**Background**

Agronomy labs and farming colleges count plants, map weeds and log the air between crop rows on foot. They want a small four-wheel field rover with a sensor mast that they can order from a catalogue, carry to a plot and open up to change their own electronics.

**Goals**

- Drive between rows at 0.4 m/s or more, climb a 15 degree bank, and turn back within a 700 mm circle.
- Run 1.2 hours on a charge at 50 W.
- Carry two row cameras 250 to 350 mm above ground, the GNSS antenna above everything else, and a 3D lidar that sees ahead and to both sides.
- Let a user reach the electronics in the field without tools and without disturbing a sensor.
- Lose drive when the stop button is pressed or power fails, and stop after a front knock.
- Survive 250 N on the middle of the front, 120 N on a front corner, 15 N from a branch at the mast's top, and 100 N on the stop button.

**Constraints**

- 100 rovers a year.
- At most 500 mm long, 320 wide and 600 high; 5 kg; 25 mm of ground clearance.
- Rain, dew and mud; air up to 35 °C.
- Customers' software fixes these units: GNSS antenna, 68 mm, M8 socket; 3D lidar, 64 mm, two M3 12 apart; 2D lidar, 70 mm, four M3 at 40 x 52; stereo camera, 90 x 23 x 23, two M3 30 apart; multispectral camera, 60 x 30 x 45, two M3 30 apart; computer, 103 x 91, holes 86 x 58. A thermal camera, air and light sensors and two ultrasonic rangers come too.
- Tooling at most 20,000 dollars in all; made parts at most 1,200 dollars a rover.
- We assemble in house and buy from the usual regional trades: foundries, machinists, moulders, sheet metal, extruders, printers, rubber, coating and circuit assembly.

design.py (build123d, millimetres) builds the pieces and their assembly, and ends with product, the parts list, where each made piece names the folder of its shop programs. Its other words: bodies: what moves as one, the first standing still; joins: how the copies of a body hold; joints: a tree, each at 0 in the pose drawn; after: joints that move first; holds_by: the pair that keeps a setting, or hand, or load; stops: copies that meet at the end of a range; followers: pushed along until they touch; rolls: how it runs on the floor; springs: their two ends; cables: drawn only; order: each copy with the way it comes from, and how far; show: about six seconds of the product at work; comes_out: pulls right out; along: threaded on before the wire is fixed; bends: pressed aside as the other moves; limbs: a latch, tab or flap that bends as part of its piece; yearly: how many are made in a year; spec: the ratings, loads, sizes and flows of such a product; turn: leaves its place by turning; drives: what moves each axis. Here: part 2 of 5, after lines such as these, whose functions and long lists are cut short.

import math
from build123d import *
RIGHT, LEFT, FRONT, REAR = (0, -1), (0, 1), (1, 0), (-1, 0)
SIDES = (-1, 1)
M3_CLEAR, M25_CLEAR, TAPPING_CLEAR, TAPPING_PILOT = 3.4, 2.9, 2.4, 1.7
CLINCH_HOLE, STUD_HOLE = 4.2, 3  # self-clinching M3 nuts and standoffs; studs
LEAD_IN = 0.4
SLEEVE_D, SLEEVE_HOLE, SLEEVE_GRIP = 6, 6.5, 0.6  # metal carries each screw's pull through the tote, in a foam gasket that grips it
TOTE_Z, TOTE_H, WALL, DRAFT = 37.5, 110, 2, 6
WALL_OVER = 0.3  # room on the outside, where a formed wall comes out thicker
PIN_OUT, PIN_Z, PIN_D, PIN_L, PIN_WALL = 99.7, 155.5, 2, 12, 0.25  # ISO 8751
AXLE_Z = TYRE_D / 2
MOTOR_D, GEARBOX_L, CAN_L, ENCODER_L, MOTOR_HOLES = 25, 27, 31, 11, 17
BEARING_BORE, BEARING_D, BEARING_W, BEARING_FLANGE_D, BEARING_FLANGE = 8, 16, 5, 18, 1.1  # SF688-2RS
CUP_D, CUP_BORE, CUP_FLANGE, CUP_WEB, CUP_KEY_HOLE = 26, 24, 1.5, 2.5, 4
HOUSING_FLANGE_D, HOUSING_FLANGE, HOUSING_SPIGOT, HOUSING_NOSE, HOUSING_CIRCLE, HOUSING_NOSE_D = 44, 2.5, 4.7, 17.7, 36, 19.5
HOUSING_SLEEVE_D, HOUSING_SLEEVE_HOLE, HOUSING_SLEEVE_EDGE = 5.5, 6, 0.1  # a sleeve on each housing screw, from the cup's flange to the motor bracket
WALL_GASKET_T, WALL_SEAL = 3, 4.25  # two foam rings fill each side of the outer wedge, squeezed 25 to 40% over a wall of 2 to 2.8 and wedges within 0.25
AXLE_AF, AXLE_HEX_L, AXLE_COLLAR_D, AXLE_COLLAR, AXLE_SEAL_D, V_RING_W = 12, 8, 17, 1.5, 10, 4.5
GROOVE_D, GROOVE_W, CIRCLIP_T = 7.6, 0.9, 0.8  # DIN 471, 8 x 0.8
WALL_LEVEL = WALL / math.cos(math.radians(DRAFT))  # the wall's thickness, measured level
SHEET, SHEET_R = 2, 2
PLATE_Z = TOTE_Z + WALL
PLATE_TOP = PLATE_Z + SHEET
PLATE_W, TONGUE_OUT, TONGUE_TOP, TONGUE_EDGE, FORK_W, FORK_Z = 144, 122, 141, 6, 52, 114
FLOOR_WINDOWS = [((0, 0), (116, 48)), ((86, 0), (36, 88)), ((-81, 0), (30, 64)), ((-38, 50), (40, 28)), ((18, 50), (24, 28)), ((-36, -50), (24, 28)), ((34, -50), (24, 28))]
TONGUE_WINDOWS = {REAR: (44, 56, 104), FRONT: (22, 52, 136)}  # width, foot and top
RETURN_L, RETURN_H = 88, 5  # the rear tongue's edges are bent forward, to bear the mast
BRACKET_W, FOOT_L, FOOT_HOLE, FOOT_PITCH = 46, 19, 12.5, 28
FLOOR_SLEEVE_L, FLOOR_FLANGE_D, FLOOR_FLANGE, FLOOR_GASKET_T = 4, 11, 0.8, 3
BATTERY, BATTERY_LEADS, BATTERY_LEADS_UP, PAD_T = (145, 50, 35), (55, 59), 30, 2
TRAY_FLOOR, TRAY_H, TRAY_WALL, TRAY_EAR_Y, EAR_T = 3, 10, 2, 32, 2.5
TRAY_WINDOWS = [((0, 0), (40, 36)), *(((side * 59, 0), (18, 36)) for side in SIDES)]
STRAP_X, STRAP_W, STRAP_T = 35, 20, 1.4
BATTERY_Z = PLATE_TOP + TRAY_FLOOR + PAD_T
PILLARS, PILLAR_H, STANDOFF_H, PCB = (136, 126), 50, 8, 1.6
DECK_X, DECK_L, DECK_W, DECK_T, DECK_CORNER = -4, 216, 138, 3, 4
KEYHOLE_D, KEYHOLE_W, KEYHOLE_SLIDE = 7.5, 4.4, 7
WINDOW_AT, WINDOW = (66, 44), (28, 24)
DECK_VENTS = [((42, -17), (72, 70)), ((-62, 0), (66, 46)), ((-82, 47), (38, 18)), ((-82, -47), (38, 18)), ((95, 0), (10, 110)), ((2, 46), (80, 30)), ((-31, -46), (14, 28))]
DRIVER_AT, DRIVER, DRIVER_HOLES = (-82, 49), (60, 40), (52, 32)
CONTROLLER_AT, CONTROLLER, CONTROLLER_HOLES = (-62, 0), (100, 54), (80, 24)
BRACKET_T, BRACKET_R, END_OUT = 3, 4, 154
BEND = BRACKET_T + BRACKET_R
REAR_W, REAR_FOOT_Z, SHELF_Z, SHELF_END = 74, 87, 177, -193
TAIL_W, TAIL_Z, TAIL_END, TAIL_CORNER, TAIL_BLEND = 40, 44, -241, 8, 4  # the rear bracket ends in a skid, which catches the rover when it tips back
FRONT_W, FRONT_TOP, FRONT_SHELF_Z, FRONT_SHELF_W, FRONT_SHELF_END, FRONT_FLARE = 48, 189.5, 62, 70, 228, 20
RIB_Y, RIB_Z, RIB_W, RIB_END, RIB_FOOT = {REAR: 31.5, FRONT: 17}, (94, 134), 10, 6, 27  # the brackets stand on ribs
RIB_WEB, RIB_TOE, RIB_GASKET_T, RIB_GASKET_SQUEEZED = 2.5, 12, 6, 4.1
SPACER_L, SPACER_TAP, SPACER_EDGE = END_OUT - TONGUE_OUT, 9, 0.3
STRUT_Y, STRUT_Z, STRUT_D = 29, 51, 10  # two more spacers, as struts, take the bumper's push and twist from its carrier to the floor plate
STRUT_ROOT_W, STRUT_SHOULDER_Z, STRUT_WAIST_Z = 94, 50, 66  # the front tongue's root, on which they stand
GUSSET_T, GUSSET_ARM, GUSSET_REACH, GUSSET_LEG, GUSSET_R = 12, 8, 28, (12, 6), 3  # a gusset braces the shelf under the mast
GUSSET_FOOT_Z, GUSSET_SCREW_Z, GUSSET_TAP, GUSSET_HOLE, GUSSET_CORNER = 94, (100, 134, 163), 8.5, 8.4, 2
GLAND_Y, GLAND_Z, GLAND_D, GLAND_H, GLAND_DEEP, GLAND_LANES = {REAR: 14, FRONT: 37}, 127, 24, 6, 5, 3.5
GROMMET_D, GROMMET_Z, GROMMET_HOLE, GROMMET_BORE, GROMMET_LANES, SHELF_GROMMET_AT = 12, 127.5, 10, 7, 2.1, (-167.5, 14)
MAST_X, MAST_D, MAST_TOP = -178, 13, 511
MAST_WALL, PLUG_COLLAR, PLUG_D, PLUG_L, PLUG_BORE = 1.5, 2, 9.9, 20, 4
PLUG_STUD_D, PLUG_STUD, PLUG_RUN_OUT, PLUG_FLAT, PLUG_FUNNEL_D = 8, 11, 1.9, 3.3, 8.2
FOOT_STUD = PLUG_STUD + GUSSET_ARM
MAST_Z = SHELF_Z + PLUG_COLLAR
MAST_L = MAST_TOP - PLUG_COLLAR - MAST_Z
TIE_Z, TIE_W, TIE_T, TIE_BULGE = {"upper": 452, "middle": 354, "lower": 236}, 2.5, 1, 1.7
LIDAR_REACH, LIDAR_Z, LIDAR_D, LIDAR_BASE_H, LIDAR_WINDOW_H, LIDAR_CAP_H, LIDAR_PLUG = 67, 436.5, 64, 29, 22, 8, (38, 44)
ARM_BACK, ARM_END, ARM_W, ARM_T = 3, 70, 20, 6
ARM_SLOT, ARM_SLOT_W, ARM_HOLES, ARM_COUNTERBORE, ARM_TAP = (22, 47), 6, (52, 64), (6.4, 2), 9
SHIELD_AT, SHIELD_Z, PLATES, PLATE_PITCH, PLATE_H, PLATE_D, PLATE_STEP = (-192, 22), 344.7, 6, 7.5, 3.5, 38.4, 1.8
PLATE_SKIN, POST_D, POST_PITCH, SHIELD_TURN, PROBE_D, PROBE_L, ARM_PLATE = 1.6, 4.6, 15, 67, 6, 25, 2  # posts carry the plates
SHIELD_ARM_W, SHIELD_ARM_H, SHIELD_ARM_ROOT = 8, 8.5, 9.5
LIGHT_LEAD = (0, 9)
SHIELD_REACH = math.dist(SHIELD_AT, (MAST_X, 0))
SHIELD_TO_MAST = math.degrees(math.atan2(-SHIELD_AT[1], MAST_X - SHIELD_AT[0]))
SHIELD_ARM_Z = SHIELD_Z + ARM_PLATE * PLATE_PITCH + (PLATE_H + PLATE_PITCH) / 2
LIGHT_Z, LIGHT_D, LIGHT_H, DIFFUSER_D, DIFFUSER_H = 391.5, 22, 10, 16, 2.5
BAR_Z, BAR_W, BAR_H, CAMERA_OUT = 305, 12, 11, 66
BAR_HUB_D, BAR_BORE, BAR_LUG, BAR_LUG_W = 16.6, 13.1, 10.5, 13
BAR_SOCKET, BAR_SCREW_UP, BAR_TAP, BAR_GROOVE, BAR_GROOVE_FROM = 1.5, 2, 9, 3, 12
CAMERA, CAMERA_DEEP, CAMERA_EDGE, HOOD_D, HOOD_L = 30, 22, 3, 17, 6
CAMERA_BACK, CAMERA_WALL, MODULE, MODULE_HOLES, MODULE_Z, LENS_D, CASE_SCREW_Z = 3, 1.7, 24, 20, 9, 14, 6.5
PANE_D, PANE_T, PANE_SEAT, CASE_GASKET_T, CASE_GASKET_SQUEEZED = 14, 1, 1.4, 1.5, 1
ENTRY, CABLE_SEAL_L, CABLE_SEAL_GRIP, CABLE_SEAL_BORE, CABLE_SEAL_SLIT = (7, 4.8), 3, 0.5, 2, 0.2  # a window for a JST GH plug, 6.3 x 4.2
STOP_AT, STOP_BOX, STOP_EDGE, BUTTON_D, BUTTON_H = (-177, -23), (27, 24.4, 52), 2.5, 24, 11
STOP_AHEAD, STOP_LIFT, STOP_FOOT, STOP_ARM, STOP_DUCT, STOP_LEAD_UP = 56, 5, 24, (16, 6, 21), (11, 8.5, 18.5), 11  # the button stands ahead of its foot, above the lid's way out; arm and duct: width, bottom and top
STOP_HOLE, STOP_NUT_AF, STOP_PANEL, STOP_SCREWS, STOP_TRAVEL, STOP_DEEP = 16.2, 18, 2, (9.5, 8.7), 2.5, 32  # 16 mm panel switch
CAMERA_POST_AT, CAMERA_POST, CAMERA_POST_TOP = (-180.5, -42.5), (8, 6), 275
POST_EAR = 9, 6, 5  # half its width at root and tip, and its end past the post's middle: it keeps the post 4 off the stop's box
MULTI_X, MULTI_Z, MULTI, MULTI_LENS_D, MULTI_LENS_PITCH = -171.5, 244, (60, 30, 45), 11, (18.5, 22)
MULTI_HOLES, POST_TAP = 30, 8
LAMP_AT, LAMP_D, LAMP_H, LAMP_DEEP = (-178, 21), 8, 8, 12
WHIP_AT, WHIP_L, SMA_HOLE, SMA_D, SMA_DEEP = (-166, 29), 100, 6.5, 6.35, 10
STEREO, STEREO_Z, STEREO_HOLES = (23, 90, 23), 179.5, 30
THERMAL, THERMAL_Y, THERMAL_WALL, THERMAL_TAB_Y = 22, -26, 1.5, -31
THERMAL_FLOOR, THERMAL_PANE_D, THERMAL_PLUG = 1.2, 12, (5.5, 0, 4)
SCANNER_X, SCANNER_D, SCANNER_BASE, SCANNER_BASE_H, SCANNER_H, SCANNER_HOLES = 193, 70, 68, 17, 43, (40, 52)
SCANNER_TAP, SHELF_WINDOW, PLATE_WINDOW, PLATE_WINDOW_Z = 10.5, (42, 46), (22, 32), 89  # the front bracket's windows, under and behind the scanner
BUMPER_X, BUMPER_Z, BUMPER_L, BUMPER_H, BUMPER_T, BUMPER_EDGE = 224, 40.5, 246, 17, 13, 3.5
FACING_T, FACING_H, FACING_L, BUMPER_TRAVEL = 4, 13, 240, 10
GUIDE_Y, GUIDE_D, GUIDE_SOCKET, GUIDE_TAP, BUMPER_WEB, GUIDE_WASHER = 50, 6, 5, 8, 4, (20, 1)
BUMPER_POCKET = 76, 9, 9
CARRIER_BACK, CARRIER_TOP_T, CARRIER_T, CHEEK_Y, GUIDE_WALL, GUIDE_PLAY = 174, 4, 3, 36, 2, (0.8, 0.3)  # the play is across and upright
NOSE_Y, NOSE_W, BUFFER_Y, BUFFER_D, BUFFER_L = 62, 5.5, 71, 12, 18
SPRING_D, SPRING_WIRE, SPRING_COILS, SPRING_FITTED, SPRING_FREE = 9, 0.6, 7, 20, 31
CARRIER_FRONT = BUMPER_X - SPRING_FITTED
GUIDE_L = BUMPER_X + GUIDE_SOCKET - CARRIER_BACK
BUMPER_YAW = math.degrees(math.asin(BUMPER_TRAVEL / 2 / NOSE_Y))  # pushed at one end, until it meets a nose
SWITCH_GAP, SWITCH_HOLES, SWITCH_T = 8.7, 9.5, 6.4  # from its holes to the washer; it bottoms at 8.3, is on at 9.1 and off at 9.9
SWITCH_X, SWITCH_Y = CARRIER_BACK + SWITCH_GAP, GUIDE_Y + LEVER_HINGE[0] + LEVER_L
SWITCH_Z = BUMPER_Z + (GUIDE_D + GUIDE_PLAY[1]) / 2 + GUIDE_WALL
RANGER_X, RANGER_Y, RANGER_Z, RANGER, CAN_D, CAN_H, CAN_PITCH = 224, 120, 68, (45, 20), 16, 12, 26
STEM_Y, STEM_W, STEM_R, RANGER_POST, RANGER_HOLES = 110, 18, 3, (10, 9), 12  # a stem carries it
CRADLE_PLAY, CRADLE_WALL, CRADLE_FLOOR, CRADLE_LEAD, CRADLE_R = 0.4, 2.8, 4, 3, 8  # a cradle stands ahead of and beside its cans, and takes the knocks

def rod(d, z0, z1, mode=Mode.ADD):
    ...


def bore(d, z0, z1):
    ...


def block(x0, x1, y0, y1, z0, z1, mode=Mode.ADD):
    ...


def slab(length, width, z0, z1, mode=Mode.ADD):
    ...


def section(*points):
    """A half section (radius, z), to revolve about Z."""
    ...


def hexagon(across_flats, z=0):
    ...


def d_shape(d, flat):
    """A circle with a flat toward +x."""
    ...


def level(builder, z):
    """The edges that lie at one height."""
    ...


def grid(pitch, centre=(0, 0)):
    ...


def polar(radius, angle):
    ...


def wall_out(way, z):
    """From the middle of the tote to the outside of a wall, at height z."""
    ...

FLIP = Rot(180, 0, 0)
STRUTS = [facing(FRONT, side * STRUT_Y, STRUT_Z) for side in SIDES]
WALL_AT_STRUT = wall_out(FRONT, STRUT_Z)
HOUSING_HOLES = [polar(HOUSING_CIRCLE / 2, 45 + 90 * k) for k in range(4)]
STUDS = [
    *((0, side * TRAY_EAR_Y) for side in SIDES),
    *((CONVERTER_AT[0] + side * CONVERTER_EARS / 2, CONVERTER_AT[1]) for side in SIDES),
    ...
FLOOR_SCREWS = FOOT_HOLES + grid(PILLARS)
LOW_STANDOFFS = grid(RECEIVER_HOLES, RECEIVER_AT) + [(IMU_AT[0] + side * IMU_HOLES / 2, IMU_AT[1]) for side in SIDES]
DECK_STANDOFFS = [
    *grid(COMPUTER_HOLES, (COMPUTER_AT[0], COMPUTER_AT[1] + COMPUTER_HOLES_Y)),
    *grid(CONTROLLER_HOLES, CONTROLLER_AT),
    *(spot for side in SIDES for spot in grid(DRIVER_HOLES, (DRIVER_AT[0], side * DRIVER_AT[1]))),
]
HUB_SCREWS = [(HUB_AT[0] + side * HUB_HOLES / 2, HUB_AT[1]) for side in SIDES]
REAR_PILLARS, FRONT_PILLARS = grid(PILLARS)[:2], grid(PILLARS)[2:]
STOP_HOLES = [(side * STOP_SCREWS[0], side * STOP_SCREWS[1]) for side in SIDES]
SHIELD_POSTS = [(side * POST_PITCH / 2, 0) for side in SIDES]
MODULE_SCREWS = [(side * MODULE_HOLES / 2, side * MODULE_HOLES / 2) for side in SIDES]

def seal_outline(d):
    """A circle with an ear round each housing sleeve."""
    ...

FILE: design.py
def make_wall_gasket():
    """Its holes close on the sleeves, to seal round them."""
    with BuildPart() as gasket:
        extrude(seal_outline(HOUSING_FLANGE_D), amount=WALL_GASKET_T)
        bore(CUP_D + 0.4, 0, WALL_GASKET_T)
        with Locations(*HOUSING_HOLES):
            bore(HOUSING_SLEEVE_D - SLEEVE_GRIP, 0, WALL_GASKET_T)
    return gasket.part


def make_floor_sleeve():
    """Passes the tote's floor and seats on the floor plate, at z = 0."""
    with BuildPart() as sleeve:
        rod(SLEEVE_D, 0, FLOOR_SLEEVE_L)
        chamfer(level(sleeve, 0), SPACER_EDGE)
        rod(FLOOR_FLANGE_D, FLOOR_SLEEVE_L, FLOOR_SLEEVE_L + FLOOR_FLANGE)
        bore(M3_CLEAR, 0, FLOOR_SLEEVE_L + FLOOR_FLANGE)
    return sleeve.part


def make_floor_gasket():
    with BuildPart() as gasket:
        rod(FLOOR_FLANGE_D, 0, FLOOR_GASKET_T)
        bore(SLEEVE_D - SLEEVE_GRIP, 0, FLOOR_GASKET_T)
    return gasket.part


# Sheet metal: each piece is a base and legs, whose sketches start where their bend ends


def leg_plane(thickness, radius):
    """The outer face of a leg, from the end of its bend."""
    return Plane((0, thickness + radius, thickness + radius), (1, 0, 0), (0, -1, 0))


def bent(leg, width, thickness, radius):
    """A right-angle bend that starts at y = 0 and turns toward +z, with its leg."""
    outer = thickness + radius
    with BuildPart() as flange:
        with BuildSketch(Plane.YZ):
            with Locations((0, outer)):
                Circle(outer)
                Circle(radius, mode=Mode.SUBTRACT)
                Rectangle(outer, outer, align=(Align.MIN, Align.MAX), mode=Mode.INTERSECT)
        extrude(amount=width / 2, both=True)
        extrude(leg_plane(thickness, radius) * leg, amount=thickness, dir=(0, -1, 0))
    return flange.part


def tab(width, length, corner):
    """A rectangle from y = 0 to length, with its far corners rounded."""
    with BuildSketch() as shape:
        with Locations((0, length / 2)):
            Rectangle(width, abs(length))
        fillet(shape.vertices().filter_by(lambda v: abs(v.Y) > 1), corner)
    return shape.sketch


def pierced(shape, *holes):
    """A sketch less round holes, given as (diameter, places)."""
    with BuildSketch() as result:
        add(shape)
        for d, places in holes:
            with Locations(*places):
                Circle(d / 2, mode=Mode.SUBTRACT)
    return result.sketch


MOTOR_AXIS = PLATE_TOP + SHEET + SHEET_R - AXLE_Z  # in the bracket, whose y points down from the bend


def motor_bracket_face():
    with BuildSketch() as face:
        with Locations((0, MOTOR_AXIS + BRACKET_W / 2)):
            SlotCenterToCenter(BRACKET_W, BRACKET_W, rotation=90)
        Rectangle(2 * BRACKET_W, 2 * BRACKET_W, align=(Align.CENTER, Align.MIN), mode=Mode.SUBTRACT)
    return pierced(face.sketch, (CUP_D + 0.3, [(0, MOTOR_AXIS)]), (CLINCH_HOLE, [(x, y + MOTOR_AXIS) for x, y in HOUSING_HOLES]))


def motor_bracket_foot():
    return pierced(tab(BRACKET_W, FOOT_L, 3), (CLINCH_HOLE, [(side * FOOT_PITCH / 2, FOOT_HOLE) for side in SIDES]))


def make_motor_bracket():
    with BuildPart() as bracket:
        extrude(motor_bracket_face(), amount=SHEET, dir=(0, 0, 1))
        add(bent(motor_bracket_foot(), BRACKET_W, SHEET, SHEET_R))
    return bracket.part


TONGUE_BEND = TONGUE_OUT - SHEET - SHEET_R
TONGUE_FOOT = PLATE_Z + SHEET + SHEET_R
TONGUE_PLACES = {way: Location((way[0] * TONGUE_BEND, 0, 0), (0, 0, -90 * way[0])) for way in (REAR, FRONT)}
TONGUE_W = {way: 2 * (RIB_Y[way] + TONGUE_EDGE) for way in (REAR, FRONT)}
TONGUE_ROOT_W = {REAR: TONGUE_W[REAR], FRONT: STRUT_ROOT_W}
RETURN_PLACES = [Location((side * TONGUE_W[REAR] / 2, (TONGUE_TOP - TONGUE_FOOT) / 2, 0), (0, 0, -90 * side)) for side in SIDES]  # in the rear tongue


def floor_plate_base():
    with BuildSketch() as base:
        RectangleRounded(2 * (TONGUE_BEND - 3), PLATE_W, 5)
        for way in (REAR, FRONT):
            with Locations((way[0] * (TONGUE_BEND - 2), 0)):
                Rectangle(4, TONGUE_ROOT_W[way])
        fillet(base.vertices().filter_by(lambda v: abs(abs(v.X) - TONGUE_BEND + 3) < 0.01 and abs(v.Y) < PLATE_W / 3), 2)
        for centre, size in FLOOR_WINDOWS:
            with Locations(centre):
                RectangleRounded(*size, 6, mode=Mode.SUBTRACT)
    return pierced(base.sketch, (M3_CLEAR, FLOOR_SCREWS), (STUD_HOLE, STUDS), (CLINCH_HOLE, LOW_STANDOFFS))


def floor_plate_tongue(way):
    """Backs an end wall; the rear one forks round the glands, and the front one widens at its root for the bumper's struts."""
    width, foot, top = TONGUE_WINDOWS[way]
    with BuildSketch() as tongue:
        add(tab(TONGUE_W[way], TONGUE_TOP - TONGUE_FOOT, 4))
        if way == REAR:
            with Locations((0, TONGUE_TOP - TONGUE_FOOT)):
                RectangleRounded(FORK_W, 2 * (TONGUE_TOP - FORK_Z), 5, mode=Mode.SUBTRACT)
        else:
            flare = [(STRUT_ROOT_W / 2, 0), (STRUT_ROOT_W / 2, STRUT_SHOULDER_Z - TONGUE_FOOT), (TONGUE_W[FRONT] / 2, STRUT_WAIST_Z - TONGUE_FOOT)]
            Polygon(*flare, *((-across, up) for across, up in flare[::-1]), align=None)
            with Locations(*((side * STRUT_Y, STRUT_Z - TONGUE_FOOT) for side in SIDES)):
                Circle(M3_CLEAR / 2, mode=Mode.SUBTRACT)
        with Locations((0, (foot + top) / 2 - TONGUE_FOOT)):
            RectangleRounded(width, top - foot, 6, mode=Mode.SUBTRACT)
    return pierced(tongue.sketch, (M3_CLEAR, [(side * RIB_Y[way], z - TONGUE_FOOT) for side in SIDES for z in RIB_Z]))


def floor_plate_return():
    return tab(RETURN_L, RETURN_H, 1)


def make_floor_plate():
    with BuildPart() as plate:
        extrude(floor_plate_base(), amount=SHEET, dir=(0, 0, 1))
        for way in (REAR, FRONT):
            with Locations(TONGUE_PLACES[way]):
                add(bent(floor_plate_tongue(way), TONGUE_ROOT_W[way], SHEET, SHEET_R))
        with Locations(*(TONGUE_PLACES[REAR] * leg_plane(SHEET, SHEET_R).location * place for place in RETURN_PLACES)):
            add(bent(floor_plate_return(), RETURN_L, SHEET, SHEET_R))
    return plate.part


REAR_BEND_Z = SHELF_Z - BEND
TAIL_BEND = TAIL_Z + BEND - REAR_BEND_Z  # in the bracket's plate
# Holes of the shelf that lie near its bend and are drilled afterwards: (diameter, x, y)
SHELF_DRILLED = [(GROMMET_HOLE, *SHELF_GROMMET_AT), (SMA_HOLE, *WHIP_AT), (GROMMET_HOLE, *STOP_AT), (M3_CLEAR, *CAMERA_POST_AT),
                 *((TAPPING_CLEAR, STOP_AT[0] + x, STOP_AT[1] + y) for x, y in STOP_HOLES)]


def on_shelf(x, y):
    """A place on the rear shelf, in the sketch of the bracket's leg."""
    return -y, -x - END_OUT - BEND


def rear_bracket_plate():
    foot = REAR_FOOT_Z - REAR_BEND_Z
    with BuildSketch() as plate:
        add(tab(REAR_W, foot, 1))
        with Locations((0, TAIL_BEND / 2)):  # runs on down to the skid
            Rectangle(TAIL_W, -TAIL_BEND)
        fillet(plate.vertices().filter_by(lambda v: abs(abs(v.X) - TAIL_W / 2) < 0.01 and abs(v.Y - foot) < 0.01), TAIL_BLEND)
    return pierced(plate.sketch, (STUD_HOLE, [(side * RIB_Y[REAR], z - REAR_BEND_Z) for side in SIDES for z in RIB_Z]),
                   (M3_CLEAR, [(0, z - REAR_BEND_Z) for z in GUSSET_SCREW_Z]),
                   (GROMMET_HOLE, [(side * GLAND_Y[REAR], GROMMET_Z - REAR_BEND_Z) for side in SIDES]))


def rear_bracket_shelf():
    with BuildSketch() as shelf:
        add(tab(REAR_W, on_shelf(SHELF_END, 0)[1], 1))
        (across, out), (root, tip, end) = on_shelf(*CAMERA_POST_AT), POST_EAR
        Polygon((REAR_W / 2, out - root), (across + end, out - tip), (across + end, out + tip), (REAR_W / 2, out + root), align=None)
        fillet(shelf.vertices().filter_by(lambda v: v.X > REAR_W / 2 - 0.1 and abs(v.Y - out) < root + 0.1), 1.5)
        with Locations(on_shelf(MAST_X, 0)):  # the flat clocks the mast
            add(d_shape(PLUG_STUD_D + 0.2, PLUG_FLAT + 0.1), rotation=-90, mode=Mode.SUBTRACT)
    return pierced(shelf.sketch, (LAMP_D + 0.2, [on_shelf(*LAMP_AT)]))


def make_rear_bracket():
    with BuildPart() as bracket:
        extrude(rear_bracket_plate(), amount=BRACKET_T, dir=(0, 0, 1))
        add(bent(pierced(rear_bracket_shelf(), *((d, [on_shelf(x, y)]) for d, x, y in SHELF_DRILLED)), REAR_W, BRACKET_T, BRACKET_R))
        with Locations(Location((0, TAIL_BEND, 0), (0, 0, 180))):  # the skid
            add(bent(tab(TAIL_W, -TAIL_END - END_OUT - BEND, TAIL_CORNER), TAIL_W, BRACKET_T, BRACKET_R))
    return bracket.part


GUSSET_ON_MAST = -MAST_X - END_OUT - BRACKET_T
UNDER_SHELF = SHELF_Z - BRACKET_T


def gusset_side(corner=GUSSET_CORNER):
    """x points back from the bracket's plate, y up from the shelf's underside."""
    foot, (deep, shallow), ease = GUSSET_FOOT_Z - UNDER_SHELF, GUSSET_LEG, BRACKET_R + 0.5
    with BuildSketch() as side:
        Polygon((0, foot), (shallow, foot), (deep, GUSSET_SCREW_Z[1] - UNDER_SHELF), (deep, -GUSSET_ARM), (GUSSET_REACH, -GUSSET_ARM), (GUSSET_REACH, 0), (ease, 0), (0, -ease), align=None)
        fillet(side.vertices().filter_by(lambda v: abs(v.X - deep) < 0.01 and v.Y > -GUSSET_ARM - 0.1), corner)
        fillet(side.vertices().filter_by(lambda v: v.X > 1 and v.Y < foot + 0.1), GUSSET_R)
    return side.sketch


def make_mast_gusset():
    """The mast's nut clamps its arm under the shelf; its leg carries the mast's moment down the plate, to both pairs of spacers."""
    with BuildPart() as gusset:
        extrude(gusset_side(), amount=GUSSET_T, dir=(0, 0, 1))
        with Locations(Location((GUSSET_ON_MAST, 0, GUSSET_T / 2), (90, 0, 0))):
            bore(GUSSET_HOLE, 0, GUSSET_ARM)
        with Locations(*(Location((0, z - UNDER_SHELF, GUSSET_T / 2), (0, 90, 0)) for z in GUSSET_SCREW_Z)):
            bore(3, 0, GUSSET_TAP)
            bore(2.5, 0, GUSSET_LEG[0] + 1)
    return gusset.part


FRONT_BEND_Z = FRONT_SHELF_Z + BRACKET_R
STEREO_SCREWS = [(side * STEREO_HOLES / 2, FRONT_BEND_Z - STEREO_Z) for side in SIDES]  # in the bracket, whose y points down
COUNTERSINK_D = 6.72  # ISO 10642 M3


def front_bracket_plate():
    with BuildSketch() as plate:
        add(tab(FRONT_W, FRONT_BEND_Z - FRONT_TOP, 1))
        foot, waist = FRONT_SHELF_W / 2, FRONT_W / 2
        Polygon((foot, 0), (-foot, 0), (-foot, foot - waist - FRONT_FLARE), (-waist, -FRONT_FLARE), (waist, -FRONT_FLARE), (foot, foot - waist - FRONT_FLARE), align=None)
        with Locations((0, FRONT_BEND_Z - PLATE_WINDOW_Z)):
            RectangleRounded(*PLATE_WINDOW, 5, mode=Mode.SUBTRACT)
    return pierced(plate.sketch, (STUD_HOLE, [(side * RIB_Y[FRONT], FRONT_BEND_Z - z) for side in SIDES for z in RIB_Z]))

def front_bracket_shelf():
    start = END_OUT + BEND
    with BuildSketch() as shelf:
        add(tab(FRONT_SHELF_W, FRONT_SHELF_END - start, 2))
        with Locations((0, SCANNER_X - start)):
            RectangleRounded(*SHELF_WINDOW, 5, mode=Mode.SUBTRACT)
    return pierced(shelf.sketch, (M3_CLEAR, grid(SCANNER_HOLES[::-1], (0, SCANNER_X - start))))


def make_front_bracket():
    with BuildPart() as bracket:
        extrude(front_bracket_plate(), amount=BRACKET_T, dir=(0, 0, 1))
        add(bent(front_bracket_shelf(), FRONT_SHELF_W, BRACKET_T, BRACKET_R))
        with Locations(*(Pos(*screw) * FLIP for screw in STEREO_SCREWS)):
            CounterSinkHole(M3_CLEAR / 2, COUNTERSINK_D / 2, BRACKET_T + 1, counter_sink_angle=90)
    return bracket.part


def wall_rib(flat, wall_side, foot):
    """A packing between a leaning end wall and an upright plate at out = flat; its origin is on that plate, at its lower screw."""
    low, high = -foot, RIB_Z[1] - RIB_Z[0] + RIB_END
    wall = lambda up: wall_out(REAR, RIB_Z[0] + up) + wall_side - flat
    with BuildPart() as rib:
        with BuildSketch(Plane.ZY):
            Polygon((0, low), (0, high), (wall(high), high), (wall(low), low), align=None)
        extrude(amount=RIB_W / 2, both=True)
        fillet(rib.edges().filter_by(Axis.Z), 2)
        with Locations(*((0, z - RIB_Z[0]) for z in RIB_Z)):
            bore(SLEEVE_HOLE, -SPACER_L, SPACER_L)
        web = math.copysign(RIB_WEB, wall(0))
        for start, end in [(RIB_END, high - 2 * RIB_END), (low + RIB_END, -RIB_END)][:1 + (foot > 2 * RIB_END)]:  # windows
            with BuildSketch(Plane.ZY) as window:
                Polygon((web, start), (web, end), (wall(end) - web, end), (wall(start) - web, start), align=None)
                fillet(window.vertices(), 1.5)
            extrude(amount=RIB_W, both=True, mode=Mode.SUBTRACT)
    return rib.part


def make_rear_rib():
    return wall_rib(END_OUT, RIB_GASKET_SQUEEZED, RIB_END)


def make_front_rib():
    """Its toe, below the gasket, backs the bracket's foot on the wall."""
    wall = lambda up: wall_out(FRONT, RIB_Z[0] + up) + WALL_OVER - END_OUT
    low, high = -RIB_FOOT, RIB_TOE - RIB_FOOT
    with BuildPart() as rib:
        add(wall_rib(END_OUT, RIB_GASKET_SQUEEZED, RIB_FOOT))
        with BuildSketch(Plane.ZY):
            Polygon((wall(low) + RIB_GASKET_SQUEEZED, low), (wall(high) + RIB_GASKET_SQUEEZED, high), (wall(high), high), (wall(low), low), align=None)
        extrude(amount=RIB_W / 2 - 2, both=True)
    return rib.part


def make_inner_rib():
    return wall_rib(TONGUE_OUT, -WALL_LEVEL, RIB_FOOT)


def make_rib_gasket():
    """Seals round two spacers, takes up what wall and ribs are off size, and keeps the wall pressed on the inner rib."""
    pitch = (RIB_Z[1] - RIB_Z[0]) / math.cos(math.radians(DRAFT))
    with BuildPart() as gasket:
        with BuildSketch():
            RectangleRounded(RIB_W, pitch + 2 * RIB_END, 2)
            with GridLocations(0, pitch, 1, 2):
                Circle((SLEEVE_D - SLEEVE_GRIP) / 2, mode=Mode.SUBTRACT)
        extrude(amount=RIB_GASKET_T)
    return gasket.part


def make_strut_gasket():
    """Is stretched onto a strut, and seals between the wall and the carrier's sleeve."""
    with BuildPart() as gasket:
        rod(STRUT_D, 0, RIB_GASKET_T)
        bore(SLEEVE_D - SLEEVE_GRIP, 0, RIB_GASKET_T)
    return gasket.part


def tapped_rod(d, length, depth, edge):
    """From z = 0 down, with a blind M3 thread in each end."""
    with BuildPart() as bar:
        rod(d, -length, 0)
        chamfer(bar.edges().filter_by(GeomType.CIRCLE), edge)
        with Locations(FLIP, Pos(0, 0, -length)):
            bore(3, 0, depth)
            bore(2.5, 0, depth + 2)
    return bar.part


def make_rib_spacer():
    """Joins an end bracket to the floor plate's tongue, metal to metal, through ribs and wall."""
    return tapped_rod(SLEEVE_D, SPACER_L, SPACER_TAP, SPACER_EDGE)


# Inside the tote


def make_battery_tray():
    length, width = BATTERY[0] + 1, BATTERY[1] + 1
    with BuildPart() as tray:
        with BuildSketch():
            RectangleRounded(length + 2 * TRAY_WALL, width + 2 * TRAY_WALL, 3)
        extrude(amount=TRAY_H)
        with BuildSketch():
            SlotCenterToCenter(2 * TRAY_EAR_Y, 8, rotation=90)
        extrude(amount=EAR_T)
        slab(length, width, TRAY_FLOOR, TRAY_H, Mode.SUBTRACT)
        chamfer(level(tray, TRAY_H).filter_by(lambda e: abs(e.center().X) < length / 2 + 0.1 and abs(e.center().Y) < width / 2 + 0.1), 0.6)
        with Locations(*((side * STRAP_X, 0) for side in SIDES)):  # the straps pass under the floor and up through the sides
            slab(STRAP_W + 1, 2 * width, 0, STRAP_T + 0.2, Mode.SUBTRACT)
            for side in SIDES:
                block(-STRAP_W / 2 - 0.5, STRAP_W / 2 + 0.5, side * (BATTERY[1] / 2 - 0.5), side * width, 0, TRAY_H, Mode.SUBTRACT)
        with BuildSketch():
            for centre, size in TRAY_WINDOWS:
                with Locations(centre):
                    RectangleRounded(*size, 4)
        extrude(amount=TRAY_FLOOR, mode=Mode.SUBTRACT)
        with Locations(*((0, side * TRAY_EAR_Y) for side in SIDES)):
            bore(M3_CLEAR, 0, EAR_T)
    return tray.part


def make_battery_pad():
    with BuildPart() as pad:
        with BuildSketch():
            RectangleRounded(BATTERY[0] - 2, BATTERY[1] - 2, 3)
        extrude(amount=PAD_T)
    return pad.part


DECK_HOLES = FRONT_PILLARS + DECK_STANDOFFS + HUB_SCREWS
KEYHOLES = [(x - KEYHOLE_SLIDE, y) for x, y in REAR_PILLARS]


def deck_plan():
    with BuildSketch() as plan:
        with Locations((DECK_X, 0)):
            RectangleRounded(DECK_L, DECK_W, DECK_CORNER)
        for centre, size in [(WINDOW_AT, WINDOW), *DECK_VENTS]:  # the window reaches the fuse
            with Locations(centre):
                RectangleRounded(*size, 4, mode=Mode.SUBTRACT)
        for eye, pillar in zip(KEYHOLES, REAR_PILLARS):
            with Locations(((eye[0] + pillar[0]) / 2, eye[1])):
                SlotCenterToCenter(KEYHOLE_SLIDE, KEYHOLE_W, mode=Mode.SUBTRACT)
    return plan.sketch


def make_deck():
    """With two thumb screws out it slides forward off its keyholes, and lifts out with its boards; all its leads unplug on top."""
    with BuildPart() as deck:
        extrude(pierced(deck_plan(), (M3_CLEAR, DECK_HOLES), (KEYHOLE_D, KEYHOLES)), amount=DECK_T)
    return deck.part


def bare_board(size, holes):
    with BuildPart() as board:
        with BuildSketch():
            RectangleRounded(*size, 2)
            with Locations(*holes):
                Circle(1.6, mode=Mode.SUBTRACT)
        extrude(amount=PCB)
    return board.part


def make_driver_board():
    return bare_board(DRIVER, grid(DRIVER_HOLES))


def make_controller_board():
    return bare_board(CONTROLLER, grid(CONTROLLER_HOLES))


# Mast

MAST_HOLES = [(LIDAR_Z - ARM_T / 2, 0), (SHIELD_ARM_Z, SHIELD_TO_MAST)]  # height and heading


def make_mast():
    with BuildPart() as mast:
        rod(MAST_D, 0, MAST_L)
        bore(MAST_D - 2 * MAST_WALL, 0, MAST_L)
        with Locations(*(Pos(0, 0, z - MAST_Z) * Rot(0, 0, heading) * Rot(0, 90, 0) for z, heading in MAST_HOLES)):
            bore(M3_CLEAR, -MAST_D, MAST_D)
    return mast.part


def mast_end(length):
    """Glued into an end of the mast, once the antenna's cable is through; a funnel leads the cable's plug into its bore."""
    hole, funnel, spigot, stud = PLUG_BORE / 2, PLUG_FUNNEL_D / 2, PLUG_D / 2, PLUG_STUD_D / 2
    end = -PLUG_COLLAR - PLUG_L
    with BuildPart() as plug:
        revolve(section((hole, end + funnel - hole), (funnel, end), (spigot - 0.5, end), (spigot, end + 0.5), (spigot, -PLUG_COLLAR), (MAST_D / 2, -PLUG_COLLAR), (MAST_D / 2, 0), (stud, 0),
                        (stud, length - 0.8), (stud - 0.8, length), (hole, length)), Axis.Z)
        block(PLUG_FLAT, PLUG_STUD_D, -stud, stud, 0, length, Mode.SUBTRACT)
    return plug.part


def make_mast_plug():
    return mast_end(PLUG_STUD)


def make_mast_foot():
    return mast_end(FOOT_STUD)


def make_lidar_arm():
    with BuildPart() as arm:
        with BuildSketch():
            with Locations(((ARM_END - ARM_BACK) / 2, 0)):
                RectangleRounded(ARM_END + ARM_BACK, ARM_W, 1)
            with Locations((-MAST_D / 2, 0)):  # the saddle
                SlotCenterToCenter(MAST_D, MAST_D, mode=Mode.SUBTRACT)
            with Locations((sum(ARM_SLOT) / 2, 0)):  # for the lidar's plug and cables
                SlotOverall(ARM_SLOT[1] - ARM_SLOT[0], ARM_SLOT_W, mode=Mode.SUBTRACT)
        extrude(amount=-ARM_T)
        with Locations(*((x, 0, -ARM_T) for x in ARM_HOLES)):
            bore(M3_CLEAR, 0, ARM_T)
            bore(ARM_COUNTERBORE[0], 0, ARM_COUNTERBORE[1])
        with Locations(Location((MAST_D / 2, 0, -ARM_T / 2), (0, 90, 0))):
            bore(3, -1, ARM_TAP)
            bore(2.5, 0, ARM_TAP + 2)
    return arm.part


BAR_END = CAMERA_OUT + BAR_SOCKET


def crossbar_plan():
    with BuildSketch() as plan:
        Rectangle(BAR_W, 2 * BAR_END)
        Circle(BAR_HUB_D / 2)
        with Locations((BAR_LUG / 2, 0)):  # for the set screw
            Rectangle(BAR_LUG, BAR_LUG_W)
        fillet(plan.vertices().filter_by(lambda v: abs(abs(v.X) - BAR_W / 2) < 0.01 and abs(v.Y) < BAR_HUB_D), 3.2)
        fillet(plan.vertices().filter_by(lambda v: v.X > BAR_LUG - 0.01), 1)
        Circle(BAR_BORE / 2, mode=Mode.SUBTRACT)
    return plan.sketch


def make_crossbar():
    with BuildPart() as bar:
        extrude(crossbar_plan(), amount=BAR_H / 2, both=True)
        with BuildSketch(Plane.XY.offset(-BAR_H / 2)):  # cable grooves in the underside
            with Locations(*((0, side * (BAR_GROOVE_FROM + BAR_END / 2)) for side in SIDES)):
                SlotOverall(BAR_END, BAR_GROOVE, rotation=90)
        extrude(amount=BAR_GROOVE, mode=Mode.SUBTRACT)
        with Locations(*(Location((0, side * BAR_END, BAR_SCREW_UP), (side * 90, 0, 0)) for side in SIDES)):
            bore(3, 0, BAR_TAP)
            bore(2.5, 0, BAR_TAP + 2)
        with Locations(Rot(0, 90, 0)):
            bore(3, 0, BAR_LUG)
    return bar.part


CAMERA_SPIGOT = CAMERA - 2 * CAMERA_WALL - 0.4
CAMERA_CABLE_UP = (BAR_GROOVE - BAR_H) / 2
CASE_FOOT = CAMERA_BACK + CASE_GASKET_SQUEEZED
PANE_Z = CAMERA_DEEP + HOOD_L - PANE_T - 0.1


def make_camera_back():
    inside = CAMERA_SPIGOT
    with BuildPart() as back:
        with BuildSketch():
            RectangleRounded(CAMERA, CAMERA, CAMERA_EDGE)
        extrude(amount=CAMERA_BACK)
        fillet(level(back, 0), CAMERA_EDGE - 0.5)
        with BuildSketch(Plane.XY.offset(CAMERA_BACK)):  # the spigot that locates the case
            RectangleRounded(inside, inside, 1.5)
        extrude(amount=MODULE_Z - CAMERA_BACK - 0.7)
        chamfer(level(back, MODULE_Z - 0.7), LEAD_IN)
        block(1.5 - inside / 2, inside / 2 - 1.5, 5.6 - inside / 2, inside / 2 - 1.5, CAMERA_BACK + BAR_SOCKET, MODULE_Z, Mode.SUBTRACT)
        with Locations(*grid((MODULE_HOLES, MODULE_HOLES))):
            rod(4.8, CAMERA_BACK, MODULE_Z)
        block(-3, 3, LEAD_IN - inside / 2, 5.6 - inside / 2, CAMERA_BACK, MODULE_Z)  # the boss of the case's screw
        with Locations(*MODULE_SCREWS):
            bore(TAPPING_PILOT, CAMERA_BACK, MODULE_Z)
        slab(BAR_W + 0.3, BAR_H + 0.3, 0, BAR_SOCKET, Mode.SUBTRACT)
        with Locations((0, BAR_SCREW_UP)):
            bore(M3_CLEAR, 0, MODULE_Z)
        with Locations((0, CAMERA_CABLE_UP)):
            slab(*ENTRY, 0, MODULE_Z, Mode.SUBTRACT)
        with Locations(Location((0, -CAMERA / 2, CASE_SCREW_Z), (-90, 0, 0))):
            bore(TAPPING_PILOT, 0, 9)
    return back.part


def make_camera_case():
    with BuildPart() as case:
        with BuildSketch(Plane.XY.offset(CASE_FOOT)):
            RectangleRounded(CAMERA, CAMERA, CAMERA_EDGE)
        extrude(amount=CAMERA_DEEP - CASE_FOOT)
        fillet(level(case, CAMERA_DEEP), CAMERA_EDGE - 0.5)
        rod(HOOD_D, CAMERA_DEEP, CAMERA_DEEP + HOOD_L)
        with BuildSketch(Plane.XY.offset(CASE_FOOT)):
            RectangleRounded(CAMERA - 2 * CAMERA_WALL, CAMERA - 2 * CAMERA_WALL, 1.5)
        extrude(amount=CAMERA_DEEP - CASE_FOOT - 2, mode=Mode.SUBTRACT)
        bore(LENS_D + 0.4, 0, PANE_Z - PANE_SEAT)
        bore(PANE_D - 3, 0, PANE_Z)
        bore(PANE_D + 0.3, PANE_Z, CAMERA_DEEP + HOOD_L)
        with Locations(Location((0, -CAMERA / 2, CASE_SCREW_Z), (-90, 0, 0))):
            bore(TAPPING_CLEAR, 0, 3)
    return case.part


def make_camera_gasket():
    """Stretched over the back's spigot."""
    with BuildPart() as gasket:
        with BuildSketch():
            RectangleRounded(CAMERA, CAMERA, CAMERA_EDGE)
            RectangleRounded(CAMERA_SPIGOT, CAMERA_SPIGOT, 1.5, mode=Mode.SUBTRACT)
        extrude(amount=CASE_GASKET_T)
    return gasket.part


def make_cable_seal():
    """Opened at its slit and laid round a camera's lead, whose plug has passed the window."""
    with BuildPart() as seal:
        with BuildSketch():
            Rectangle(*(size + CABLE_SEAL_GRIP for size in ENTRY))
            Circle(CABLE_SEAL_BORE / 2, mode=Mode.SUBTRACT)
            Rectangle(ENTRY[0], CABLE_SEAL_SLIT, align=(Align.MIN, Align.CENTER), mode=Mode.SUBTRACT)
        extrude(amount=CABLE_SEAL_L)
    return seal.part


def shield_plate(k):
    """Plate k from below: a shallow upturned dish, with two posts that carry the next."""
    d, roof = PLATE_D - k * PLATE_STEP, PLATE_H - PLATE_SKIN
    top = {ARM_PLATE: PLATE_H, PLATES - 1: LIGHT_Z - SHIELD_Z - k * PLATE_PITCH}.get(k, PLATE_PITCH)
    with BuildPart() as plate:
        rod(d, 0, PLATE_H)
        fillet(level(plate, PLATE_H), 1)
        bore(d - 2 * PLATE_SKIN, 0, roof)
        with Locations(*SHIELD_POSTS):
            rod(POST_D, roof if k == 0 else 0, top)
            bore(M25_CLEAR - 0.2, 0, top)
        if k < PLATES - 1:
            bore(PROBE_D + (2 if k else 0.2), 0, PLATE_H)
        with Locations(LIGHT_LEAD):
            bore(2.4, 0, PLATE_H)
        if k in (ARM_PLATE, ARM_PLATE + 1):
            with Locations(Rot(0, 0, SHIELD_TO_MAST - SHIELD_TURN)):
                block(SHIELD_ARM_ROOT - 0.3, d, -SHIELD_ARM_W / 2 - 0.3, SHIELD_ARM_W / 2 + 0.3, 0, PLATE_H, Mode.SUBTRACT)
    return plate.part


def make_shield_plate_a():
    return shield_plate(0)


def make_shield_plate_b():
    return shield_plate(1)


def make_shield_plate_c():
    return shield_plate(2)


def make_shield_plate_d():
    return shield_plate(3)


def make_shield_plate_e():
    return shield_plate(4)


def make_shield_roof():
    return shield_plate(5)


def make_shield_arm():
    """Its tongue is clamped in the stack of plates; x points to the mast."""
    gap = (PLATE_PITCH - PLATE_H) / 2
    with BuildPart() as arm:
        with BuildSketch(Plane.XY.offset(-gap)):
            SlotCenterToCenter(POST_PITCH - 4, PROBE_D + 5, rotation=SHIELD_TURN - SHIELD_TO_MAST)
            with Locations((SHIELD_ARM_ROOT / 2, 0)):
                Rectangle(SHIELD_ARM_ROOT, SHIELD_ARM_W)
        extrude(amount=2 * gap)
        block(SHIELD_ARM_ROOT, SHIELD_REACH - 3, -SHIELD_ARM_W / 2, SHIELD_ARM_W / 2, -SHIELD_ARM_H / 2, SHIELD_ARM_H / 2)
        with Locations((SHIELD_REACH, 0)):
            bore(MAST_D, -SHIELD_ARM_H, SHIELD_ARM_H)
        bore(PROBE_D + 1, -gap, gap)
        with Locations(*(polar(x, SHIELD_TURN - SHIELD_TO_MAST) for x, _ in SHIELD_POSTS)):
            bore(M25_CLEAR - 0.2, -gap, gap)
        with Locations(Location((SHIELD_REACH - MAST_D / 2, 0, 0), (0, -90, 0))):
            bore(4, -1, 6)  # M3 insert
            bore(3.2, 0, 8)
    return arm.part


# On the rear shelf


def stop_housing(z0, z1):
    with BuildPart() as housing:
        slab(*STOP_BOX[:2], z0, z1)
        fillet(housing.edges().filter_by(Axis.Z), STOP_EDGE)
        fillet(level(housing, z1), STOP_EDGE - 0.5)
        chamfer(level(housing, z0), 0.6)
    return housing.part


def make_stop_box():
    """Its foot stands on the shelf, and its arm holds the button over the lid, which slides out below. The lead is threaded back through the arm, small plug first."""
    (arm, arm_foot, arm_top), (duct, duct_foot, duct_top) = STOP_ARM, STOP_DUCT
    with BuildPart() as box:
        add(stop_housing(0, STOP_FOOT))
        add(Pos(STOP_AHEAD, 0, 0) * stop_housing(STOP_LIFT, STOP_BOX[2]))
        block(0, STOP_AHEAD, -arm / 2, arm / 2, arm_foot, arm_top)
        for x, top in ((0, STOP_FOOT), (STOP_AHEAD, STOP_BOX[2])):  # the pocket ahead holds the nut while the switch is screwed in
            extrude(Pos(x, 0, 0) * hexagon(STOP_NUT_AF + 0.4), amount=top - STOP_PANEL, mode=Mode.SUBTRACT)
        block(0, STOP_AHEAD, -duct / 2, duct / 2, duct_foot, duct_top, Mode.SUBTRACT)
        with Locations((STOP_AHEAD, 0)):
            bore(STOP_HOLE, STOP_LIFT, STOP_BOX[2])
        with Locations(*STOP_HOLES):
            bore(TAPPING_PILOT, 0, 8)
    return box.part


def make_camera_post():
    with BuildPart() as post:
        slab(*CAMERA_POST, 0, CAMERA_POST_TOP - SHELF_Z)
        bore(3, 0, POST_TAP)
        bore(2.5, 0, POST_TAP + 2)
        with Locations(*(Location((0, 0, MULTI_Z - SHELF_Z + side * MULTI_HOLES / 2), (90, 0, 0)) for side in SIDES)):
            bore(M3_CLEAR, -CAMERA_POST[1], CAMERA_POST[1])
    return post.part


# Front


def make_thermal_case():
    """Closed by a glued floor and a germanium pane; its tab is screwed to the stereo camera's back."""
    back, room = -STEREO[0] / 2, THERMAL - 2 * THERMAL_WALL
    tab_y, screw_z = THERMAL_TAB_Y - THERMAL_Y, -STEREO[2] / 2
    with BuildPart() as case:
        slab(THERMAL, THERMAL, 0, THERMAL)
        fillet(case.edges().filter_by(Axis.Z), 1.8)
        fillet(level(case, THERMAL), 1.5)
        block(back - BRACKET_T, back, tab_y - 4.5, tab_y + 4.5, screw_z - 4.5, 3)
        block(back, back + THERMAL_WALL, tab_y - 4.5, tab_y + 4.5, 0, 3)
        slab(room, room, 0, THERMAL - THERMAL_WALL, Mode.SUBTRACT)
        with Locations(Location((0, 0, THERMAL / 2 - 1), (0, 90, 0))):
            bore(10, 0, THERMAL)
        with Locations(Location((back, tab_y, screw_z), (0, 90, 0))):
            bore(M3_CLEAR, -BRACKET_T, 0)
        with Locations(Location(THERMAL_PLUG, (-90, 0, 0))):  # the cable's window, in a boss as deep as its seal
            slab(ENTRY[0] + 2 * THERMAL_WALL, 2 * THERMAL_PLUG[2], room / 2, room / 2 + CABLE_SEAL_L)
            slab(*ENTRY, 0, THERMAL, Mode.SUBTRACT)
    return case.part


def make_thermal_floor():
    side = THERMAL - 2 * THERMAL_WALL - 0.2
    with BuildPart() as floor:
        slab(side, side, 0, THERMAL_FLOOR)
        chamfer(floor.edges().filter_by(Axis.Z), LEAD_IN)
    return floor.part


def ranger_cradle(side):
    """A cradle round the lower half of a ranger's cans, on a stem that flares out of the bar; the bumper's coordinates."""
    back, level_z, bar_top = RANGER_X + PCB - BUMPER_X, RANGER_Z - BUMPER_Z, BUMPER_H / 2
    seat = CAN_D / 2 + CRADLE_PLAY
    half, under = CAN_PITCH / 2 + seat + CRADLE_WALL, level_z - seat - CRADLE_FLOOR
    inner, outer = STEM_Y - STEM_W / 2, STEM_Y + STEM_W / 2
    with BuildPart() as cradle:
        with BuildSketch(Plane.YZ.offset(back)) as trough:
            with Locations((side * RANGER_Y, (level_z + under) / 2)):
                Rectangle(2 * half, level_z - under)
            fillet(trough.vertices().group_by(Axis.Y)[0], CRADLE_R)
        extrude(amount=CAN_H + CRADLE_LEAD)
        with BuildSketch(Plane.YZ.offset(back)):
            stem = [(inner - STEM_R, 0), (outer, 0), (outer, bar_top), (outer + under - bar_top, under), (outer, level_z), (inner, level_z), (inner, bar_top + STEM_R), (inner - STEM_R, bar_top)]
            Polygon(*[(side * y, z) for y, z in stem][::side], align=None)
        extrude(amount=BUMPER_T - back)
        with Locations(Location((back, side * RANGER_Y, level_z), (0, 90, 0))):
            slab(RANGER[1] - 2, RANGER_POST[1], 0, RANGER_POST[0])
            with GridLocations(0, CAN_PITCH, 1, 2):
                bore(2 * seat, 0, CAN_H + CRADLE_LEAD)
            with GridLocations(RANGER_HOLES, 0, 2, 1):
                bore(TAPPING_PILOT, 0, CAN_H + CRADLE_LEAD)
    return cradle.part


def make_bumper():
    """Its origin is in the middle of its rear face."""
    length, height, deep = BUMPER_POCKET
    with BuildPart() as bumper:
        block(0, BUMPER_T, -BUMPER_L / 2, BUMPER_L / 2, -BUMPER_H / 2, BUMPER_H / 2)
        fillet(bumper.edges().filter_by(lambda e: e.center().X < BUMPER_T - 0.1), BUMPER_EDGE)
        chamfer(bumper.faces().sort_by(Axis.X)[-1].edges(), 1.5)
        with BuildSketch(Plane.YZ.offset(BUMPER_T)):  # a pocket behind the facing
            SlotOverall(length, height)
        extrude(amount=-deep, mode=Mode.SUBTRACT)
        for side in SIDES:
            add(ranger_cradle(side))
            with Locations(Location((0, side * GUIDE_Y, 0), (0, 90, 0))):
                bore(GUIDE_D + 0.2, 0, GUIDE_SOCKET)
                bore(M3_CLEAR, 0, BUMPER_T)
                bore(6.2, GUIDE_SOCKET + BUMPER_WEB, BUMPER_T)
    return bumper.part


def make_bumper_facing():
    with BuildPart() as facing_strip:
        with BuildSketch():
            RectangleRounded(FACING_L, FACING_H, 2)
        extrude(amount=FACING_T)
    return facing_strip.part


CARRIER_TOP = FRONT_SHELF_Z - BRACKET_T


def guide_slot(side, grow):
    """Flares toward the rear, so that the bar swings when one end is pushed, and cannot jam."""
    neck = (GUIDE_D + GUIDE_PLAY[0]) / 2 + grow
    tail = neck + (CARRIER_FRONT - CARRIER_BACK) * math.tan(math.radians(BUMPER_YAW))
    with BuildSketch() as slot:
        with Locations((-SCANNER_X, side * GUIDE_Y)):
            Polygon((CARRIER_BACK, -tail), (CARRIER_FRONT, -neck), (CARRIER_FRONT, neck), (CARRIER_BACK, tail), align=None)
    return slot.sketch


def strut_sleeve():
    """Reaches back over a strut, and presses its gasket on the leaning wall; in the strut's frame."""
    with BuildPart() as sleeve:
        rod(STRUT_D, TONGUE_OUT, END_OUT + BEND)
        split(bisect_by=Plane(Location((0, 0, WALL_AT_STRUT + RIB_GASKET_SQUEEZED), (DRAFT, 0, 0))))
    return sleeve.part


def make_bumper_carrier():
    """Hangs under the front shelf, and seats on two struts."""
    x = lambda at: at - SCANNER_X
    z = lambda at: at - CARRIER_TOP
    back, front, nose = x(CARRIER_BACK), x(CARRIER_FRONT), x(BUMPER_X - BUMPER_TRAVEL)
    top, under, foot = z(SWITCH_Z), z(SWITCH_Z) - CARRIER_T, z(2 * BUMPER_Z - SWITCH_Z)
    reach, seat, switch_end = SCANNER_HOLES[0] / 2 + 5, BUFFER_D + 3, SWITCH_Y + 10
    sleeve = strut_sleeve()
    with BuildPart() as carrier:
        block(back + 4, front, -CHEEK_Y, CHEEK_Y, under, top)
        block(front - 8, nose, -NOSE_W, NOSE_W, z(BUMPER_Z) - 2, top)
        for side in SIDES:
            block(-reach, reach, side * (SCANNER_HOLES[1] / 2 - 5), side * CHEEK_Y, -CARRIER_TOP_T, 0)
            block(back, nose, side * (CHEEK_Y - CARRIER_T), side * CHEEK_Y, under, 0)
            block(-reach, back, side * (CHEEK_Y - CARRIER_T), side * CHEEK_Y, top, 0)  # the heel, which the guide's washer passes beside
            block(x(END_OUT + BEND), -reach, side * (STRUT_Y - STRUT_D / 2 - 1), side * CHEEK_Y, top, 0)
            with BuildSketch(Plane.XY.offset(under)):  # the wing
                Polygon(*[(u, side * v) for u, v in ((back, CHEEK_Y), (front, CHEEK_Y), (front, BUFFER_Y + seat / 2), (front - 6, BUFFER_Y + seat / 2), (back, switch_end))][::side], align=None)
            extrude(amount=CARRIER_T)
            extrude(Pos(0, 0, foot) * guide_slot(side, GUIDE_WALL), amount=top - foot)
            block(front - 4, front, side * GUIDE_Y, side * BUFFER_Y, foot, top)
            block(back + 6, nose, side * (NOSE_Y - NOSE_W), side * NOSE_Y, foot, top)
            with Locations(Location((front, side * BUFFER_Y, z(BUMPER_Z)), (0, 90, 0))):
                rod(seat, -5, 1)
                bore(BUFFER_D + 0.2, 0, 1)
            with Locations((x(SWITCH_X), side * (SWITCH_Y - SWITCH_HOLES / 2))):  # a peg and a screw hold the switch
                rod(2.1, top, top + 4)
            with Locations((x(SWITCH_X), side * (SWITCH_Y + SWITCH_HOLES / 2))):
                rod(6, foot, top)
                bore(TAPPING_PILOT, foot, top)
            extrude(Pos(0, 0, foot + GUIDE_WALL) * guide_slot(side, 0), amount=GUIDE_D + GUIDE_PLAY[1], mode=Mode.SUBTRACT)
        with Locations(*grid(SCANNER_HOLES)):
            bore(M3_CLEAR, -CARRIER_TOP_T, 0)
        with Locations(*(Pos(x(0), 0, z(0)) * strut for strut in STRUTS)):
            add(sleeve)
            bore(SLEEVE_HOLE, TONGUE_OUT, END_OUT)
            bore(M3_CLEAR, END_OUT, END_OUT + CARRIER_T)
            bore(6.2, END_OUT + CARRIER_T, CARRIER_BACK)
    return carrier.part


def make_guide_rod():
    return tapped_rod(GUIDE_D, GUIDE_L, GUIDE_TAP, LEAD_IN)


def make_bumper_spring():
    with BuildPart() as spring:
        rod(SPRING_D, 0, SPRING_FITTED)
        bore(SPRING_D - 2 * SPRING_WIRE, 0, SPRING_FITTED)
    return spring.part


# Bought: fasteners


def hex_socket(across_flats, top, depth):
    extrude(hexagon(across_flats, top), amount=-depth, mode=Mode.SUBTRACT)


def shank(d, length):
    revolve(section((0, -length), (0.38 * d, -length), (d / 2, 0.12 * d - length), (d / 2, 0), (0, 0)), Axis.Z)


def make_button_screw(length):
    """ISO 7380 M3"""
    with BuildPart() as screw:
        with BuildSketch(Plane.XZ):
            with BuildLine():
                Polyline((1.25, 1.65), (0, 1.65), (0, 0), (2.85, 0), (2.85, 0.3))
                RadiusArc((2.85, 0.3), (1.25, 1.65), -3)
            make_face()
        revolve(axis=Axis.Z)
        shank(3, length)
        hex_socket(2, 1.65, 1.1)
    return screw.part

def make_cap_screw(d, length):
    """ISO 4762, M2 to M3"""
    with BuildPart() as screw:
        rod(max(2 * d - 0.5, 3.8), 0, d)
        chamfer(level(screw, d), 0.1 * d)
        shank(d, length)
        hex_socket(d - 0.5, d, 0.5 * d)
    return screw.part


def make_countersunk_screw(length):
    """ISO 10642 M3"""
    with BuildPart() as screw:
        revolve(section((0, 0), (COUNTERSINK_D / 2, 0), (0, -COUNTERSINK_D / 2)), Axis.Z)
        shank(3, length)
        hex_socket(2, 0, 1.1)
    return screw.part


def make_set_screw(length):
    """ISO 4026 M3"""
    with BuildPart() as screw:
        shank(3, length)
        hex_socket(1.5, 0, 1.5)
    return screw.part


def make_tapping_screw(length, d=2.2, head=(4.2, 1.83)):
    """Pan head"""
    rim, top = head[0] / 2, head[1]
    with BuildPart() as screw:
        revolve(section((0, -length), (0.1 * d, -length), (d / 2, 0.8 * d - length), (d / 2, 0), (rim, 0), (rim, 0.6 * top), (2 * rim / 3, top), (0, top)), Axis.Z)
        with PolarLocations(0, 2, angular_range=180):
            slab(d, 0.5, top / 2, top, Mode.SUBTRACT)
    return screw.part


def make_slotted_screw(head, height, length, shoulder=0):
    """M3 with a pan head: of nylon, or DIN 923 with a shoulder of 4"""
    with BuildPart() as screw:
        shank(3, length)
        if shoulder:
            rod(4, 0, shoulder)
        rod(head, shoulder, shoulder + height)
        fillet(level(screw, shoulder + height), 0.6)
        slab(head, 0.8, shoulder + height / 2, shoulder + height, Mode.SUBTRACT)
    return screw.part


def make_thumb_screw():
    """DIN 464 M3 x 8"""
    with BuildPart() as screw:
        rod(12, 5, 7.5)
        chamfer(screw.edges().filter_by(GeomType.CIRCLE), 0.3)
        with Locations((0, 0, 6.25)), PolarLocations(6, 34):
            Box(0.6, 0.6, 2.5, rotation=(0, 0, 45), mode=Mode.SUBTRACT)
        rod(6, 0, 5)
        shank(3, 8)
    return screw.part


def hex_body(across_flats, z0, z1):
    corner, side = across_flats / math.sqrt(3), across_flats / 2
    ease = 0.6 * (corner - side)
    with BuildPart() as body:
        extrude(hexagon(across_flats, z0), amount=z1 - z0)
        revolve(section((0, z0), (side - 0.1, z0), (corner + 0.1, z0 + ease), (corner + 0.1, z1 - ease), (side - 0.1, z1), (0, z1)), Axis.Z, mode=Mode.INTERSECT)
    return body.part


def make_nut(d, across_flats, height):
    with BuildPart() as nut:
        add(hex_body(across_flats, 0, height))
        bore(d, 0, height)
    return nut.part


def make_lock_nut():
    """ISO 10511 M3"""
    with BuildPart() as nut:
        add(make_nut(3, 5.5, 2.4))
        revolve(section((1.5, 2.4), (2.6, 2.4), (2.2, 4), (1.5, 4)), Axis.Z)
    return nut.part


def make_sleeve(d, outside, z0, z1):
    """A stud (d 0), a clinched standoff, a heat-set insert, a washer or a bonded seal."""
    with BuildPart() as sleeve:
        rod(outside, z0, z1)
        if d:
            bore(d, z0, z1)
    return sleeve.part


def make_spring_pin():
    with BuildPart() as pin:
        rod(PIN_D, -PIN_L, 0)
        chamfer(pin.edges().filter_by(GeomType.CIRCLE), PIN_WALL / 2)
        bore(PIN_D - 2 * PIN_WALL, -PIN_L, 0)
    return pin.part


def make_clinch_nut():
    with BuildPart() as nut:
        revolve(section((1.5, -0.9), (CLINCH_HOLE / 2, -0.9), (CLINCH_HOLE / 2, 0), (3.15, 0), (3.15, 1.5), (1.5, 1.5)), Axis.Z)
    return nut.part


def make_hexagon_standoff(length):
    depth = min(8, length / 2)
    with BuildPart() as standoff:
        add(hex_body(5.5, 0, length))
        bore(3, 0, depth)
        bore(3, length - depth, length)
    return standoff.part


def make_circlip():
    """DIN 471, 8 x 0.8"""
    with BuildPart() as ring:
        with BuildSketch():
            with Locations((0, 0.3)):
                Circle(GROOVE_D / 2 + 1.2)
            with Locations((0, -4.6)):
                RectangleRounded(6.6, 3.6, 0.8)
            Circle(GROOVE_D / 2, mode=Mode.SUBTRACT)
            Rectangle(1.8, 10, align=(Align.CENTER, Align.MAX), mode=Mode.SUBTRACT)
            with Locations(*((side * 2.1, -5.3) for side in SIDES)):
                Circle(0.6, mode=Mode.SUBTRACT)
        extrude(amount=CIRCLIP_T)
    return ring.part


def make_cable_tie(bulge):
    """Drawn tight round the mast and the cables that lie toward +x."""
    inside = MAST_D + 2 * bulge
    with BuildPart() as tie:
        with Locations((bulge, 0)):
            rod(inside + 2 * TIE_T, -TIE_W / 2, TIE_W / 2)
        block(-MAST_D / 2 - 3, -MAST_D / 2 + 0.5, -2, 2, -TIE_W / 2 - 0.6, TIE_W / 2 + 0.6)
        with Locations((bulge, 0)):
            bore(inside, -TIE_W, TIE_W)
    return tie.part


def make_strap():
    """Hook-and-loop, round the battery and the tray's floor."""
    height = BATTERY_Z + BATTERY[2] - PLATE_TOP - STRAP_T - 0.2
    with BuildPart() as strap:
        with BuildSketch(Plane.YZ):
            with Locations((0, STRAP_T + 0.2 + height / 2)):
                RectangleRounded(BATTERY[1] + 2 * STRAP_T, height + 2 * STRAP_T, STRAP_T + 0.5)
                RectangleRounded(BATTERY[1], height, 0.5, mode=Mode.SUBTRACT)
        extrude(amount=STRAP_W / 2, both=True)
    return strap.part


# Bought: drives and seals


def make_bearing_outer():
    """SF688-2RS; the flange seats on z = 0."""
    back, seal = BEARING_FLANGE - BEARING_W, 6.9
    with BuildPart() as ring:
        revolve(section((5.4, back + 0.3), (seal, back + 0.3), (seal, back), (BEARING_D / 2 - 0.2, back), (BEARING_D / 2, back + 0.2), (BEARING_D / 2, 0), (BEARING_FLANGE_D / 2, 0),
                        (BEARING_FLANGE_D / 2, BEARING_FLANGE), (seal, BEARING_FLANGE), (seal, BEARING_FLANGE - 0.3), (5.4, BEARING_FLANGE - 0.3)), Axis.Z)
    return ring.part


def make_bearing_inner():
    return make_sleeve(BEARING_BORE, 10.6, BEARING_FLANGE - BEARING_W, BEARING_FLANGE)


def make_v_ring():
    """V-10A as fitted; its lip runs on the bearing's flange, at z = 0."""
    seat = AXLE_SEAL_D / 2 - 0.2
    with BuildPart() as ring:
        revolve(section((seat, V_RING_W), (seat + 2.6, V_RING_W), (seat + 2.9, 1.9), (seat + 0.9, 1.6), (seat + 3.3, 0.4), (seat + 3.2, 0), (seat + 2.7, 0), (seat, 1.1)), Axis.Z)
    return ring.part


MOTOR_BACK = -GEARBOX_L - CAN_L
